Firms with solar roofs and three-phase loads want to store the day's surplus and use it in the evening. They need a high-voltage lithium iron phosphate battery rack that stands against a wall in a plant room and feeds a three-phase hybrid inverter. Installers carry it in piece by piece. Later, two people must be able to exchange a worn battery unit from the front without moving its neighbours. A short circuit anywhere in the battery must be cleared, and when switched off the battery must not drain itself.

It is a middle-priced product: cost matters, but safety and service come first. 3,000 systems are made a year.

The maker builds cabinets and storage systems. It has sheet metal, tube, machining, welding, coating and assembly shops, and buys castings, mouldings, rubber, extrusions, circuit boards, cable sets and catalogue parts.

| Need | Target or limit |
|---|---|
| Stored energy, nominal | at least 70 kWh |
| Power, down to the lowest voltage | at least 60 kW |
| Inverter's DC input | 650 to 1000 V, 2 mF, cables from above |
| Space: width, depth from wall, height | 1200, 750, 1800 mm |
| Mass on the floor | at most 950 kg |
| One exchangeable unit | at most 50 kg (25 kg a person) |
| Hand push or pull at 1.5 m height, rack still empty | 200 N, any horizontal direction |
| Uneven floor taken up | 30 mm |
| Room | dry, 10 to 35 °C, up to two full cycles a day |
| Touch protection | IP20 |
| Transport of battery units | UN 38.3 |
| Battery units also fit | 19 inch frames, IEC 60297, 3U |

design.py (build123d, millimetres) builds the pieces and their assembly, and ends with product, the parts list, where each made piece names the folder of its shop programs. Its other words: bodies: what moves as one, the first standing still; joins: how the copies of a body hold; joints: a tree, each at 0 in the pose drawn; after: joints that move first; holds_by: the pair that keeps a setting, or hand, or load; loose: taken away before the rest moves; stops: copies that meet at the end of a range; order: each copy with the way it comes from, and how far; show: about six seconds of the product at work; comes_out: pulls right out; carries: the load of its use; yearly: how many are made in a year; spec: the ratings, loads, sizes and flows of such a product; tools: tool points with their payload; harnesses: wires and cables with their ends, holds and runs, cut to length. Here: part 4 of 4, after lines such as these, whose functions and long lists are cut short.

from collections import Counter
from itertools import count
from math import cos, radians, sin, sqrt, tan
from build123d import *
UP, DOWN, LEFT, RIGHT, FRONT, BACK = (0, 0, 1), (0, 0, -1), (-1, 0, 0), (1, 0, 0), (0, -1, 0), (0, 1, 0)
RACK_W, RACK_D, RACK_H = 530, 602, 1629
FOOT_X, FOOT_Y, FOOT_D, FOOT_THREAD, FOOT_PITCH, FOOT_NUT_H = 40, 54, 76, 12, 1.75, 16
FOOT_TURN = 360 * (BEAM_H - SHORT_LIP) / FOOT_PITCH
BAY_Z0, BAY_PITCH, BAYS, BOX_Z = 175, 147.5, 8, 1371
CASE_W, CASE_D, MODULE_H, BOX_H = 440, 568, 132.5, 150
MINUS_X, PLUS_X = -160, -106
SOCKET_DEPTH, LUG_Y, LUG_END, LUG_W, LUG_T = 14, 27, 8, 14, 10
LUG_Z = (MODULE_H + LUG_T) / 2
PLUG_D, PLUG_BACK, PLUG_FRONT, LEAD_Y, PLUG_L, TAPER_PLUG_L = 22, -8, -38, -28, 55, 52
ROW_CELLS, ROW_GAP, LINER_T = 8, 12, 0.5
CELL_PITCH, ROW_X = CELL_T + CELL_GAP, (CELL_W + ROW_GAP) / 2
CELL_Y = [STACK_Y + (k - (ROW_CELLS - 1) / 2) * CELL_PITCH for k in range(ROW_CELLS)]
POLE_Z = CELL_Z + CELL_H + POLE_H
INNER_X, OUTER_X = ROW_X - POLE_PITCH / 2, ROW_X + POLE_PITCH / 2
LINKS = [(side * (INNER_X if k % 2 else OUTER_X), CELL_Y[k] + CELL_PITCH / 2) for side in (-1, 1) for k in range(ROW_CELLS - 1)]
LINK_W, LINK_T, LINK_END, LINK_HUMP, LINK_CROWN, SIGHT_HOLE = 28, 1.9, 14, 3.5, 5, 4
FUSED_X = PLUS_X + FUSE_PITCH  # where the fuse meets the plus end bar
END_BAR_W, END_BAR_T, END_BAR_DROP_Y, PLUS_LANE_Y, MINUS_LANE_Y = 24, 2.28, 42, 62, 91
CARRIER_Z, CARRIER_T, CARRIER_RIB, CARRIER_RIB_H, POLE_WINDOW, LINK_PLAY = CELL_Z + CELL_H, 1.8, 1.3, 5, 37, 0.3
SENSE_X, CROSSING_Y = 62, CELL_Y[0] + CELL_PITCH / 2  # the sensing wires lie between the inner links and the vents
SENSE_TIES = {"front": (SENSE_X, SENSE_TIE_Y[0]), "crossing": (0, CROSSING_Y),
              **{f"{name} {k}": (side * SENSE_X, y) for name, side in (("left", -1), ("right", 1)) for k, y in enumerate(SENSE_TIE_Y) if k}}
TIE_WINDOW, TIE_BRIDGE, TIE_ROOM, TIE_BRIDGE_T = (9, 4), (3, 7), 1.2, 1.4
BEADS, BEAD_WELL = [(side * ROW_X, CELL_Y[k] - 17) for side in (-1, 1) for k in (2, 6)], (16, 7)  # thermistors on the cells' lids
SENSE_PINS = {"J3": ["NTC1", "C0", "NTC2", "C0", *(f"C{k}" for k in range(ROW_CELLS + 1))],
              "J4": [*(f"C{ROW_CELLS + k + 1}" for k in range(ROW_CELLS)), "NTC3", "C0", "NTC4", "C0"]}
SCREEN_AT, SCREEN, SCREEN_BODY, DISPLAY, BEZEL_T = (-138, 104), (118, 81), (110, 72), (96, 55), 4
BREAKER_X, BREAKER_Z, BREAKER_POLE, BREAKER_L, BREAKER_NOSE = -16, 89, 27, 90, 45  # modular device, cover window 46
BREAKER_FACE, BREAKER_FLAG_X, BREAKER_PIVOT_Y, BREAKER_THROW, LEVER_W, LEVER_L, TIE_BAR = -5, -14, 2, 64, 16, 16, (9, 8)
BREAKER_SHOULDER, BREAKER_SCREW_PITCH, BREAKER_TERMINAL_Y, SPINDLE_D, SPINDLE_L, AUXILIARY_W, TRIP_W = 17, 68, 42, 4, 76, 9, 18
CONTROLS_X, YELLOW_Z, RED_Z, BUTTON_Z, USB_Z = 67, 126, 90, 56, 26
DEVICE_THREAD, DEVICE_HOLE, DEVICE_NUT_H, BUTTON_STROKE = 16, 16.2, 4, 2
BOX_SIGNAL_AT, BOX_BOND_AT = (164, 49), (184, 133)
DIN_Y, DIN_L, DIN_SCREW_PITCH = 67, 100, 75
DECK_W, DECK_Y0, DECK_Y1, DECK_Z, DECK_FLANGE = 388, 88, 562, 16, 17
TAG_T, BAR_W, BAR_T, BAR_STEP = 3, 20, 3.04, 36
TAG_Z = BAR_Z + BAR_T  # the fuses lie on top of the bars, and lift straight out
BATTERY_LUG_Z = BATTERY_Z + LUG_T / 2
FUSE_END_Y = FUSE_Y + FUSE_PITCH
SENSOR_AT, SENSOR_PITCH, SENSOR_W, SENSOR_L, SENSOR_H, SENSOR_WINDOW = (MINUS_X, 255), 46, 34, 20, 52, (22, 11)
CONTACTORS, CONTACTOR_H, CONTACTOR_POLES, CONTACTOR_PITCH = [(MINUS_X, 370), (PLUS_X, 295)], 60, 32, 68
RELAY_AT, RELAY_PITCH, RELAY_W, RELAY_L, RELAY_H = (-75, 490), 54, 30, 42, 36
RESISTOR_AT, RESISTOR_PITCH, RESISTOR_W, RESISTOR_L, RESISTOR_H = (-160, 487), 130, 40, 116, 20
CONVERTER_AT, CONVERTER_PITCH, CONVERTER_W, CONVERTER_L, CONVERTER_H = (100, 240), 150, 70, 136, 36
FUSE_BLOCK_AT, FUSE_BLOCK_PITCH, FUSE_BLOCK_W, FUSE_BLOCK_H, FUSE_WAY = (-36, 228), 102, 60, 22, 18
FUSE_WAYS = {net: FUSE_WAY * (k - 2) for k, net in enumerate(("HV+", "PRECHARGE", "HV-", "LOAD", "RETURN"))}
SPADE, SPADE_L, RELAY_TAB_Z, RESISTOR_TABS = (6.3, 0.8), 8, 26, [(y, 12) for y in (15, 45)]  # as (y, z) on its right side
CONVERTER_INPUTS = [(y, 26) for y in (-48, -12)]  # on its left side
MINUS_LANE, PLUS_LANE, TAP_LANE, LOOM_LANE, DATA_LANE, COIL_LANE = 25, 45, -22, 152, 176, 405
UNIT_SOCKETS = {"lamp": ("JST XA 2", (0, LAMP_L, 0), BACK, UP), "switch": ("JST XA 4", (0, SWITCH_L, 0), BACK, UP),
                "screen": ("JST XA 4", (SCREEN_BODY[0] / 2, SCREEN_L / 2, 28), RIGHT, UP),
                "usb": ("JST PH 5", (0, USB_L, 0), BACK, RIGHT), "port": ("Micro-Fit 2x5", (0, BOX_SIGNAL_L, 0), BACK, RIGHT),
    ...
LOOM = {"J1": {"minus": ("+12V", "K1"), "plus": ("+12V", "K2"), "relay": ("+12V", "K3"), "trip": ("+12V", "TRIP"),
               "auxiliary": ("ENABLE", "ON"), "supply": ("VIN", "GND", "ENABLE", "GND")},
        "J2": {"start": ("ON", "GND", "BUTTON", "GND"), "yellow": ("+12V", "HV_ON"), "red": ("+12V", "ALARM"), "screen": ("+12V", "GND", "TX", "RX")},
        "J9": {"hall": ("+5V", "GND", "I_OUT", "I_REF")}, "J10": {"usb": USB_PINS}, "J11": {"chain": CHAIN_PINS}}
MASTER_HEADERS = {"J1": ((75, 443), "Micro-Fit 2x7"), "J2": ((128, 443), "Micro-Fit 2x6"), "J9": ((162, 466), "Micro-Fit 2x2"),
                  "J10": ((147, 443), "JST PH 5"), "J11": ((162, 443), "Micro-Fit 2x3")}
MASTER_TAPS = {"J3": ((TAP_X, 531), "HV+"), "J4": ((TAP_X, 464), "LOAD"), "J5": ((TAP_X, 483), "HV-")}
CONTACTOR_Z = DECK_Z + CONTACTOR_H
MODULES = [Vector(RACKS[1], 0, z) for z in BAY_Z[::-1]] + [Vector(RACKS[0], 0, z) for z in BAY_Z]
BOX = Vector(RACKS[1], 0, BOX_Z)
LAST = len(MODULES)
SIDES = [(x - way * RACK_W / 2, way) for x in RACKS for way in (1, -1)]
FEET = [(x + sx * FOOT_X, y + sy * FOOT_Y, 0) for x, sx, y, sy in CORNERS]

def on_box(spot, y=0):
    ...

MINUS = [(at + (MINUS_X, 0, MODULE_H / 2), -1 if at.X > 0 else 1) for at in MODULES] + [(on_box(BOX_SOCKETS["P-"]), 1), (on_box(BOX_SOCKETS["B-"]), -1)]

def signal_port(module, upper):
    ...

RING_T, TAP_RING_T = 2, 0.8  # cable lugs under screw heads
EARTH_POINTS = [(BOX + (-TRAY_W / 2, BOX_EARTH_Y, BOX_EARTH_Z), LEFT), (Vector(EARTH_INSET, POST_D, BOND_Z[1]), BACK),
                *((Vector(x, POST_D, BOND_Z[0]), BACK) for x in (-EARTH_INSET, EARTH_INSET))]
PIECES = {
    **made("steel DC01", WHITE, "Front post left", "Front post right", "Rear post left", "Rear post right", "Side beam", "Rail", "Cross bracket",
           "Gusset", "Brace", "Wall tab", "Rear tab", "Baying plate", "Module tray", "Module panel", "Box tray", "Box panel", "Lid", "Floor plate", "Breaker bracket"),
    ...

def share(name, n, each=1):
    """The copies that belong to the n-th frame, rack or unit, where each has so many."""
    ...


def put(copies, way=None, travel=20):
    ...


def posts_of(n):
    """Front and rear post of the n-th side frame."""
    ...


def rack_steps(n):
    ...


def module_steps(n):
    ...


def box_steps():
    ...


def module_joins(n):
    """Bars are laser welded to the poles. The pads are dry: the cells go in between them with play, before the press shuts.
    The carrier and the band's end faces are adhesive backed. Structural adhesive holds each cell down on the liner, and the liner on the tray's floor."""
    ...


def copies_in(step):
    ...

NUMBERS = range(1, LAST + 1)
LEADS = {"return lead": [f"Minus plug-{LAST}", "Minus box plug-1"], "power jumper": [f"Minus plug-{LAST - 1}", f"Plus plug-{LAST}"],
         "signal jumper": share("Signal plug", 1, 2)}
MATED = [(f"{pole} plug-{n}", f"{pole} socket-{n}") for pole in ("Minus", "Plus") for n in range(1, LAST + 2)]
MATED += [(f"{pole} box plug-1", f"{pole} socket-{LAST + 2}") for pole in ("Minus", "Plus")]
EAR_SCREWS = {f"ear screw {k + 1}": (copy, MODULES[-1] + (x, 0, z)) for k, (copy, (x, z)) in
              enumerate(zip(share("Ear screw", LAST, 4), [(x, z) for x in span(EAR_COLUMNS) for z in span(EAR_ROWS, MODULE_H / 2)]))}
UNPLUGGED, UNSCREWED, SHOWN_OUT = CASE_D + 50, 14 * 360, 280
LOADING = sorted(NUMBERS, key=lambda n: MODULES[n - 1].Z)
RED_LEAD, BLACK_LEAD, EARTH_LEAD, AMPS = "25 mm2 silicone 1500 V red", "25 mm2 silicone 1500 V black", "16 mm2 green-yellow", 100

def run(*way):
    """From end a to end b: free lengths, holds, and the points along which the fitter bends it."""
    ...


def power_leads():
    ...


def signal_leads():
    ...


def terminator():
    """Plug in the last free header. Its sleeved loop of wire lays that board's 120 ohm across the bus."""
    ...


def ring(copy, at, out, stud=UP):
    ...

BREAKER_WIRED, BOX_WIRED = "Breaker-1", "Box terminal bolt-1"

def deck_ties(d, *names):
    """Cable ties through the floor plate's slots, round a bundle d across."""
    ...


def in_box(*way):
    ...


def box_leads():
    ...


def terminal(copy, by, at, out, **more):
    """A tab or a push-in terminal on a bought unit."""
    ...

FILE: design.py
def unit_plug(copy, kind, origin, turn=0, **more):
    """The plug in a bought unit's socket."""
    plug, *ways = UNIT_SOCKETS[kind]
    at, out, row = (Vector(way).rotate(Axis.Z, turn) for way in ways)
    return {"on": copy, "by": plug, "at": BOX + origin + at, "out": out, "row": row, **more}


def sleeved(*way, colour="grey"):
    return {"via": in_box(*way), "cover": f"{colour} sleeve"}


def header(ref):
    return {"board": "Master board-1", "ref": ref, "out": UP}


def fuse_terminal(net, side):
    """The input (-1) or the output (1) of the fuse for that net."""
    x, y = FUSE_BLOCK_AT
    return {"on": "Fuse block-1", "by": "ferrule", "at": BOX + (x + side * (FUSE_BLOCK_W / 2 - 4), y + FUSE_WAYS[net], DECK_Z + FUSE_BLOCK_H), "out": UP}


def feed(name, lug, net, colour, *way):
    """From a main conductor to the fuse block, doubly insulated and clear of earthed metal."""
    return {"name": name, "after": BOX_WIRED, "ends": {"a": lug, "b": fuse_terminal(net, -1)}, "runs": [{**run(*in_box(*way)), "cover": "orange sleeve"}],
            "wires": [[name, "a.1", "b.1", f"4 mm2 silicone 1500 V {colour}", 1]]}


def tap_leads():
    """Precharge path, the converter's supply and the master board's taps. They bridge the minus lead and the coils' branch."""
    red, black, orange = (f"1 mm2 silicone 1500 V {colour}" for colour in ("red", "black", "orange"))
    (cx, cy), (rx, ry), (px, py), (vx, vy), tag_top = CONTACTORS[1], RELAY_AT, RESISTOR_AT, CONVERTER_AT, TAG_Z + TAG_T
    relay_out, relay_in = (terminal("Precharge relay-1", "spade 6.3", (rx + side * RELAY_W / 2, ry, DECK_Z + RELAY_TAB_Z), (side, 0, 0)) for side in (-1, 1))
    resistor_in, resistor_out = (terminal("Precharge resistor-1", "spade 6.3", (px + RESISTOR_W / 2, py + y, DECK_Z + z), RIGHT) for y, z in RESISTOR_TABS)
    supply_plus, supply_minus = (terminal("Converter-1", "ferrule", (vx - CONVERTER_W / 2, vy + y, DECK_Z + z), LEFT) for y, z in CONVERTER_INPUTS)
    ways = [*((net, length, (x, 284, 40), "fused 1") for net, length, x in zip(FUSE_WAYS, (165, 145, 125, 100, 86), (10, 7, 4, 1, -10))),
            ("HV+", 85, "converter plus"), ("HV-", 85, "converter minus"), ("fused 1", 149, (TAP_LANE, 360, 46), (TAP_LANE, 415, 48), "fused 2"),
            ("fused 2", 61, "relay"), ("fused 2", 95, (10, 466, 62), "J4"), ("fused 2", 105, (10, 483, 62), "J5"), ("fused 2", 60, "fused 3"),
            ("fused 3", 100, (10, 531, 62), "J3"), ("fused 3", 75, "return", 58, "resistor")]
    return [
        feed("Plus feed", ring("Fuse-2", BOX + (PLUS_X, FUSE_END_Y, tag_top), RIGHT), "PRECHARGE", "red", 45),
        feed("Minus feed", ring("Fuse-1", BOX + (MINUS_X, FUSE_END_Y, tag_top), (1, 0.4, 0)), "HV-", "black", 108, (PLUS_X, 231, 71), (-72, 229, 68)),
        feed("Load feed", ring("Contactor-2", BOX + (cx, cy + CONTACTOR_POLES / 2, CONTACTOR_Z + RING_T), (1, -0.35, 0)), "RETURN", "red", 79, (-68, 290, 76)),
        {"name": "Precharge link", "after": BOX_WIRED, "ends": {"a": relay_out, "b": resistor_in}, "runs": [sleeved("a", 35, "b", colour="orange")],
         "wires": [["Precharge link", "a.1", "b.1", red, 1]]},
        {"name": "Fused taps", "after": BOX_WIRED,
         "ends": {**{net: fuse_terminal(net, 1) for net in FUSE_WAYS}, **{ref: header(ref) for ref in MASTER_TAPS},
                  "converter plus": supply_plus, "converter minus": supply_minus, "relay": relay_in, "resistor": resistor_out},
         "holds": {**deck_ties(7, "fused 1", "fused 2"), **deck_ties(5, "fused 3"), **deck_ties(3, "return")},
         "runs": [sleeved(*way, colour="orange") for way in ways],
         "wires": [["HV+", "HV+.1", "converter plus.1", red, 0.3], ["HV+", "HV+.1", "J3.1", red, 0.01],
                   ["HV-", "HV-.1", "converter minus.1", black, 0.3], ["HV-", "HV-.1", "J5.1", black, 0.01], ["LOAD", "LOAD.1", "J4.1", orange, 0.01],
                   ["PRECHARGE", "PRECHARGE.1", "relay.1", red, 1], ["RETURN", "RETURN.1", "resistor.1", orange, 1]]},
    ]


def served(ref):
    """For each pin of a header: its net and number, the unit and the pin that it goes to, and the wire's colour."""
    pins = count(1)
    for name, nets in LOOM[ref].items():
        used = [(pin, net) for pin, net in enumerate(nets, 1) if net]
        for (pin, net), colour in zip(used, ("red", "yellow" if name == "yellow" else "white", "green", "yellow", "grey", "blue")):
            yield net, next(pins), name, pin, "black" if net == "GND" else colour


def loom_wire(net, a, b, colour):
    size, amps = ("AWG20", 3.2) if b in ("supply.1", "supply.2") else ("AWG24", 1)
    return [net, a, b, f"{size} 300 V {colour}", amps]


PANEL_PLUG = {"by": MASTER_HEADERS["J2"][1], "at": BOX + (130, 60, 35), "row": RIGHT}


def control_loom():
    """12 V from the master board to the units on the tray and to the panel's plug, sleeved and tied along the deck."""
    trip_z, side = BREAKER_Z - (3 * BREAKER_POLE + TRIP_W) / 2, (BREAKER_X + BREAKER_L / 2, DIN_Y - 10)
    ends = {**{ref: header(ref) for ref in ("J1", "J2", "J9")}, "panel": {**PANEL_PLUG, "out": BACK, "mates": "Panel harness.plug"},
            **{name: unit_plug(f"Contactor-{k}", "contactor", (*at, DECK_Z)) for k, name, at in zip(count(1), ("minus", "plus"), CONTACTORS)},
            **{name: terminal("Breaker-1", "ferrule", (*side, z), RIGHT, row=BACK, pitch=6)
               for name, z in (("trip", trip_z), ("auxiliary", trip_z - (TRIP_W + AUXILIARY_W) / 2))},
            "relay": unit_plug("Precharge relay-1", "relay", (*RELAY_AT, DECK_Z)), "hall": unit_plug("Current sensor-1", "sensor", (*SENSOR_AT, DECK_Z), 90),
            "supply": unit_plug("Converter-1", "converter", (*CONVERTER_AT, DECK_Z), keyed="its branch is too short to reach J9")}
    ways = [("J1", 70, "board"), ("J9", 130, "board"), ("J2", 120, "rear"), ("board", 95, "supply"), ("board", 95, "rear", 110, "middle", 110, "front"),
            ("front", 70, "panel"), ("front", 75, "breaker"), ("breaker", 90, "trip"), ("breaker", 85, "auxiliary"), ("board", 90, "cross", 65, "coils"),
            ("coils", 75, "relay"), ("coils", 90, "minus"), ("coils", 100, "plus"), ("coils", 95, "sensor", 98, "hall")]
    wires = [loom_wire(net, f"{ref}.{k}", f"panel.{k}" if ref == "J2" else f"{name}.{pin}", colour)
             for ref in ("J1", "J2", "J9") for net, k, name, pin, colour in served(ref)]
    holds = {**deck_ties(8, "board", "rear", "middle", "front"), **deck_ties(6, "cross", "coils"), **deck_ties(4, "sensor", "breaker")}
    return {"name": "Control loom", "after": BOX_WIRED, "ends": ends, "holds": holds, "runs": [sleeved(*way) for way in ways], "wires": wires}


def panel_harness():
    """Switch, lamps and screen. It lies sleeved on the panel's back, ahead of the breaker's leads, and comes off with the panel."""
    ends = {"plug": {**PANEL_PLUG, "out": FRONT, "mates": "Control loom.panel", "after": BOX_WIRED},
            "start": unit_plug("Start switch-1", "switch", (CONTROLS_X, 0, BUTTON_Z)), "screen": unit_plug("Screen-1", "screen", (SCREEN_AT[0], 0, SCREEN_AT[1])),
            **{name: unit_plug(f"{name.title()} lamp-1", "lamp", (CONTROLS_X, 0, z), keyed="the yellow lamp's plug has a yellow wire")
               for name, z in (("yellow", YELLOW_Z), ("red", RED_Z))}}
    mounts = {"left": ((-50, 2.5, 138), LEFT), "right": ((15, 2.5, 138), LEFT), "lamps": ((40, 3, 100), UP), "switch": ((95, 3.7, 73), LEFT)}
    ways = [("plug", 85, "switch", 70, "lamps", 55, "right", 65, "left", 35, "screen"), ("switch", 65, "start"), ("lamps", 52, "yellow"), ("lamps", 52, "red")]
    return {"name": "Panel harness", "after": "USB screw-1", "ends": ends, "runs": [sleeved(*way) for way in ways],
            "holds": {name: {"by": "tape", "on": "Box panel-1", "at": BOX + at, "along": along} for name, (at, along) in mounts.items()},
            "wires": [loom_wire(net, f"plug.{k}", f"{name}.{pin}", colour) for net, k, name, pin, colour in served("J2")]}


def data_cables():
    """USB and the signal chain, on a lane of their own. The chain's screen is crimped in with its last ground core."""
    kinds = {"J10": ("usb", {"kind": "USB cable, screened twisted pair", "d": 4}), "J11": ("chain", {"kind": "6x0.14 screened twisted pair cable", "d": 5})}
    ends = {**{ref: header(ref) for ref in kinds}, "usb": unit_plug("USB port-1", "usb", (CONTROLS_X, 0, USB_Z)),
            "chain": unit_plug("Signal port-1", "port", (BOX_SIGNAL_AT[0], 0, BOX_SIGNAL_AT[1]))}
    cables = [{**kind, "from": ref, "to": name, "cores": [[net, str(k), str(pin), colour, 0.6 if net in ("VBUS", "CHAIN", "GND") else 0.05]
                                                         for net, k, _, pin, colour in served(ref)]} for ref, (name, kind) in kinds.items()]
    return {"name": "Data cables", "after": BOX_WIRED, "ends": ends, "holds": deck_ties(8, "data 1", "data 2", "data 3"), "cables": cables,
            "runs": [["J10", 140, "data 1"], ["J11", 185, "data 1", 115, "data 2", 115, "data 3", 100, "chain"], ["data 3", 150, "usb"]]}

def sensing_harness(n):
    """Voltage taps, whose nickel tabs are welded to the bars, and thermistor beads glued into the carrier's wells."""
    at, links, ends, runs, passing = MODULES[n - 1], iter(zip(share("Cell link", n, len(LINKS)), LINKS)), {}, [], Counter()
    trunk = {"fork": ("front", 37), "crossing": ("fork", 75), "left 1": ("crossing", 85), "right 1": ("fork", 67),  # the hold before each, and the free length
             **{f"{row} {k + 1}": (f"{row} {k}", 2 * CELL_PITCH + 1) for row in ("left", "right") for k in (1, 2)}}

    def branch(net, end, hold, *way):
        ends[net] = end
        runs.append([hold, *way, net])
        while hold:
            passing[hold] += 1 if "on" in end else 2
            hold = trunk.get(hold, [None])[0]

    def tap(copy, x, y, t, way):
        return {"on": copy, "by": "weld", "at": at + (x, y, POLE_Z + t + 0.6), "out": (way, 0, 0)}

    for row, side, pole, first, first_length in (("left", -1, "Minus", "crossing", 135), ("right", 1, "Plus", "front", 115)):
        nets = [f"C{2 * ROW_CELLS - k if side > 0 else k}" for k in range(ROW_CELLS)]
        branch(nets[0], tap(f"{pole} end bar-{n}", side * INNER_X + 8, CELL_Y[0] - side * 10, END_BAR_T, 1), first, 35)
        for k, (net, (copy, (x, y))) in enumerate(zip(nets[1:], links)):
            hold = f"{row} {(k + 1) // 2}" if k else first
            if k % 2:
                branch(net, tap(copy, x + side * 8, y + 12, LINK_T, side), hold, 32)
            else:
                between_vents = at + (side * (SENSE_X + 8), y - 10, POLE_Z + 2)
                branch(net, tap(copy, x - side * 8, y - 10, LINK_T, -side), hold, 115 if k else first_length, between_vents)
    branch(f"C{ROW_CELLS}", tap(f"Row bridge-{n}", -INNER_X - 8, CELL_Y[-1] - 9, LINK_T, -1), "left 3", 95)
    for k, ((x, y), hold) in enumerate(zip(BEADS, ("left 1", "left 3", "right 1", "right 3"))):
        side = 1 if x > 0 else -1
        bead = {"by": "open", "at": at + (x + side * 5, y, CARRIER_Z + 1.3), "out": (-side, 0, 0.2), **({"body": "module"} if n == LAST else {})}
        branch(f"NTC{k + 1}", bead, hold, 40)
    bridge_z = CARRIER_Z + TIE_ROOM + TIE_BRIDGE_T
    holds = {name: {"tie": f"Busbar carrier-{n}", "at": at + (x, y, round(bridge_z + 0.3 + 0.6 * sqrt(passing[name]), 1)), "along": LEFT if name == "crossing" else BACK}
             for name, (x, y) in SENSE_TIES.items()}
    holds["fork"] = {"at": at + (SENSE_X, CELL_Y[0], bridge_z + 3), "along": BACK}
    runs += [[before, length, hold] for hold, (before, length) in trunk.items()]
    wires = []
    for (ref, nets), length in zip(SENSE_PINS.items(), (95, 120)):
        ends[ref] = {"board": f"Monitoring board-{n}", "ref": ref, "out": BACK, "after": f"Terminal bolt-{3 * n}"}
        runs.append({"via": [ref, length, "front"], "cover": "sleeve"})
        for pin, net, before in zip(count(1), nets, ["", *nets]):
            to, colour = (f"{before}.2", "black") if "NTC" in before else (f"{net}.1", "white" if "NTC" in net else "red")
            wires.append([net, f"{ref}.{pin}", to, f"AWG24 PTFE {colour}", 0.1])
    return {"name": f"Sensing {n}", "after": f"Row bridge-{n}", "ends": ends, "holds": holds, "runs": runs, "wires": wires}


product = {
    "name": "High-voltage LiFePO4 battery rack, 819.2 V, 81.92 kWh",
    "yearly": 3000,
    "pieces": PIECES,
    "bodies": {"frame": ["Front post left-1"], "breaker handle": ["Breaker handle-1"], "start button": ["Start button-1"],
               "module": copies_in(module_steps(LAST)), **LEADS,
               **{name: [copy] for name, (copy, _) in EAR_SCREWS.items()}, **{f"foot {k + 1}": [f"Foot-{k + 1}"] for k in range(len(FEET))}},
    "joins": [
        *([copy, upright, "weld"] for n in range(1, len(SIDES) + 1) for copy in share("Rail", n, BAYS + 1) for upright in posts_of(n)),  # MIG plugs and stitches
        *([plate, f"Side beam-{2 * n - 1}", "weld"] for n in range(1, len(SIDES) + 1) for plate in share("Foot plate", n, 2)),  # MIG fillets
        *([f"Foot nut-{k + 1}", f"Foot plate-{k + 1}", "weld"] for k in range(len(FEET))),  # projection welds
        *(join for n in NUMBERS for join in module_joins(n)),
        *([a, b, "press"] for a, b in MATED if not any(a in plugs for plugs in LEADS.values())),  # the contact band grips the pin
        ["Floor plate-1", "Box tray-1", "weld"], ["Breaker bracket-1", "Box tray-1", "weld"],  # spot welds
        *([copy, "Floor plate-1", "press"] for copy in share("Standoff", 1, 4)),
        ["Screen-1", "Box panel-1", "snap"], ["Signal port-1", "Box panel-1", "snap"], ["Breaker-1", "DIN rail-1", "snap"],
        ["Pole shroud-1", "Floor plate-1", "glue"],  # adhesive backed
    ],
    "joints": [
        {"name": "breaker", "type": "hinge", "on": "frame", "moves": "breaker handle", "at": on_box((BREAKER_X, BREAKER_Z), BREAKER_PIVOT_Y), "axis": DOWN,
         "range": [0, BREAKER_THROW], "holds_by": ["Breaker-1", "Breaker handle-1"]},
        {"name": "start", "type": "slide", "on": "frame", "moves": "start button", "at": on_box((CONTROLS_X, BUTTON_Z)), "axis": BACK,
         "range": [0, BUTTON_STROKE], "holds_by": ["Start switch-1", "Start button-1"]},
        *({"name": name, "type": "slide", "on": "frame", "moves": name, "at": at, "axis": FRONT, "range": [0, UNPLUGGED], "loose": True}
          for name, at in zip(LEADS, (MINUS[-1][0], MINUS[LAST - 2][0], signal_port(LAST - 1, True)))),
        *({"name": name, "type": "screw", "on": "frame", "moves": name, "at": at, "axis": FRONT, "pitch": 1, "range": [0, UNSCREWED], "comes_out": True}
          for name, (_, at) in EAR_SCREWS.items()),
        {"name": "draw out", "type": "slide", "on": "frame", "moves": "module", "at": MODULES[-1], "axis": FRONT, "range": [0, CASE_D], "comes_out": True,
         "after": {**dict.fromkeys(LEADS, UNPLUGGED), **dict.fromkeys(EAR_SCREWS, UNSCREWED)}},
        *({"name": f"level {k + 1}", "type": "screw", "on": "frame", "moves": f"foot {k + 1}", "at": at, "axis": UP, "pitch": FOOT_PITCH,
           "range": [0, FOOT_TURN]} for k, at in enumerate(FEET)),
    ],
    "stops": [{"joint": "draw out", "at": 0, "between": [f"Module panel-{LAST}", "Front post left-1"]},
              {"joint": "start", "at": BUTTON_STROKE, "between": ["Start button-1", "Start switch-1"]},
              *({"joint": f"level {k + 1}", "at": FOOT_TURN, "between": [f"Foot-{k + 1}", f"Side beam-{k // 2 * 2 + 1}"]} for k in range(len(FEET)))],
    "order": [
        rack_steps(1), put("@rack 1"), rack_steps(2), put("@rack 2", RIGHT, 50), put("Baying plate-1", UP), put(share("Baying bolt", 1, 2), UP, 50),
        *(step for n in LOADING for step in (module_steps(n), put(f"@module {n}", FRONT, 600), put(share("Ear screw", n, 4), FRONT, 50))),
        box_steps(), put("@control box", FRONT, 610), put(share("Ear screw", LAST + 1, 4), FRONT, 50),
        put("Earth bolt-1", LEFT, 30), put(share("Earth bolt", 1, len(EARTH_POINTS))[1:], BACK, 30),
        put("Site earth bolt-1", FRONT, 50), put(share("Signal plug", 1, 2), FRONT, 40), put([a for a, _ in MATED], FRONT, 40),
    ],
    "harnesses": [*map(sensing_harness, NUMBERS), *box_leads(), *tap_leads(), control_loom(), panel_harness(), data_cables(),
                  *signal_leads(), terminator(), *power_leads()],
    "show": [
        {"move": {"breaker": BREAKER_THROW}, "seconds": 0.7}, {"move": {"start": BUTTON_STROKE}, "seconds": 0.3}, {"light": True, "seconds": 1},
        {"move": {"start": 0, "breaker": 0}, "seconds": 0.6},
        {"move": {**dict.fromkeys(LEADS, SHOWN_OUT + 40), **dict.fromkeys(EAR_SCREWS, UNSCREWED)}, "seconds": 1},
        {"move": {"draw out": SHOWN_OUT}, "seconds": 1.2}, {"move": {"draw out": 0}, "seconds": 1},
        {"move": dict.fromkeys([*LEADS, *EAR_SCREWS], 0), "seconds": 0.8},
    ],
    "carries": [{"on": [share("Rail", n, BAYS + 1)[-1] for n in (1, 2)], "newtons": 450}],  # a unit in the spare bay
    "spec": {
        "size": [2 * RACK_W, RACK_D - PLUG_FRONT, RACK_H],  # over the plugs
        "grams": 837000,
        "volts": 819.2, "amps": AMPS, "hz": 0, "ka": 6, "watts_lost": 1500, "cooling": "AN", "ip": "IP20",
        "mates": [["Module panel-1", "rack 19"], ["Box panel-1", "rack 19"], ["DIN rail-1", "DIN rail"], ["Breaker-1", "DIN foot"], ["Foot nut-1", "M12"],
                  ["Plus end bar-1", "lug M6", MODULES[0] + (FUSED_X, LUG_Y, LUG_Z + TAG_T), UP],
                  ["Breaker bar-1", "lug M6", BOX + (PLUS_X, LUG_Y, BATTERY_LUG_Z), UP]],
        "swap": {"pull": FRONT, "grip": f"Handle-{2 * LAST}", "release": "ear screw 1", "live": False, "tools": True},
    },
}
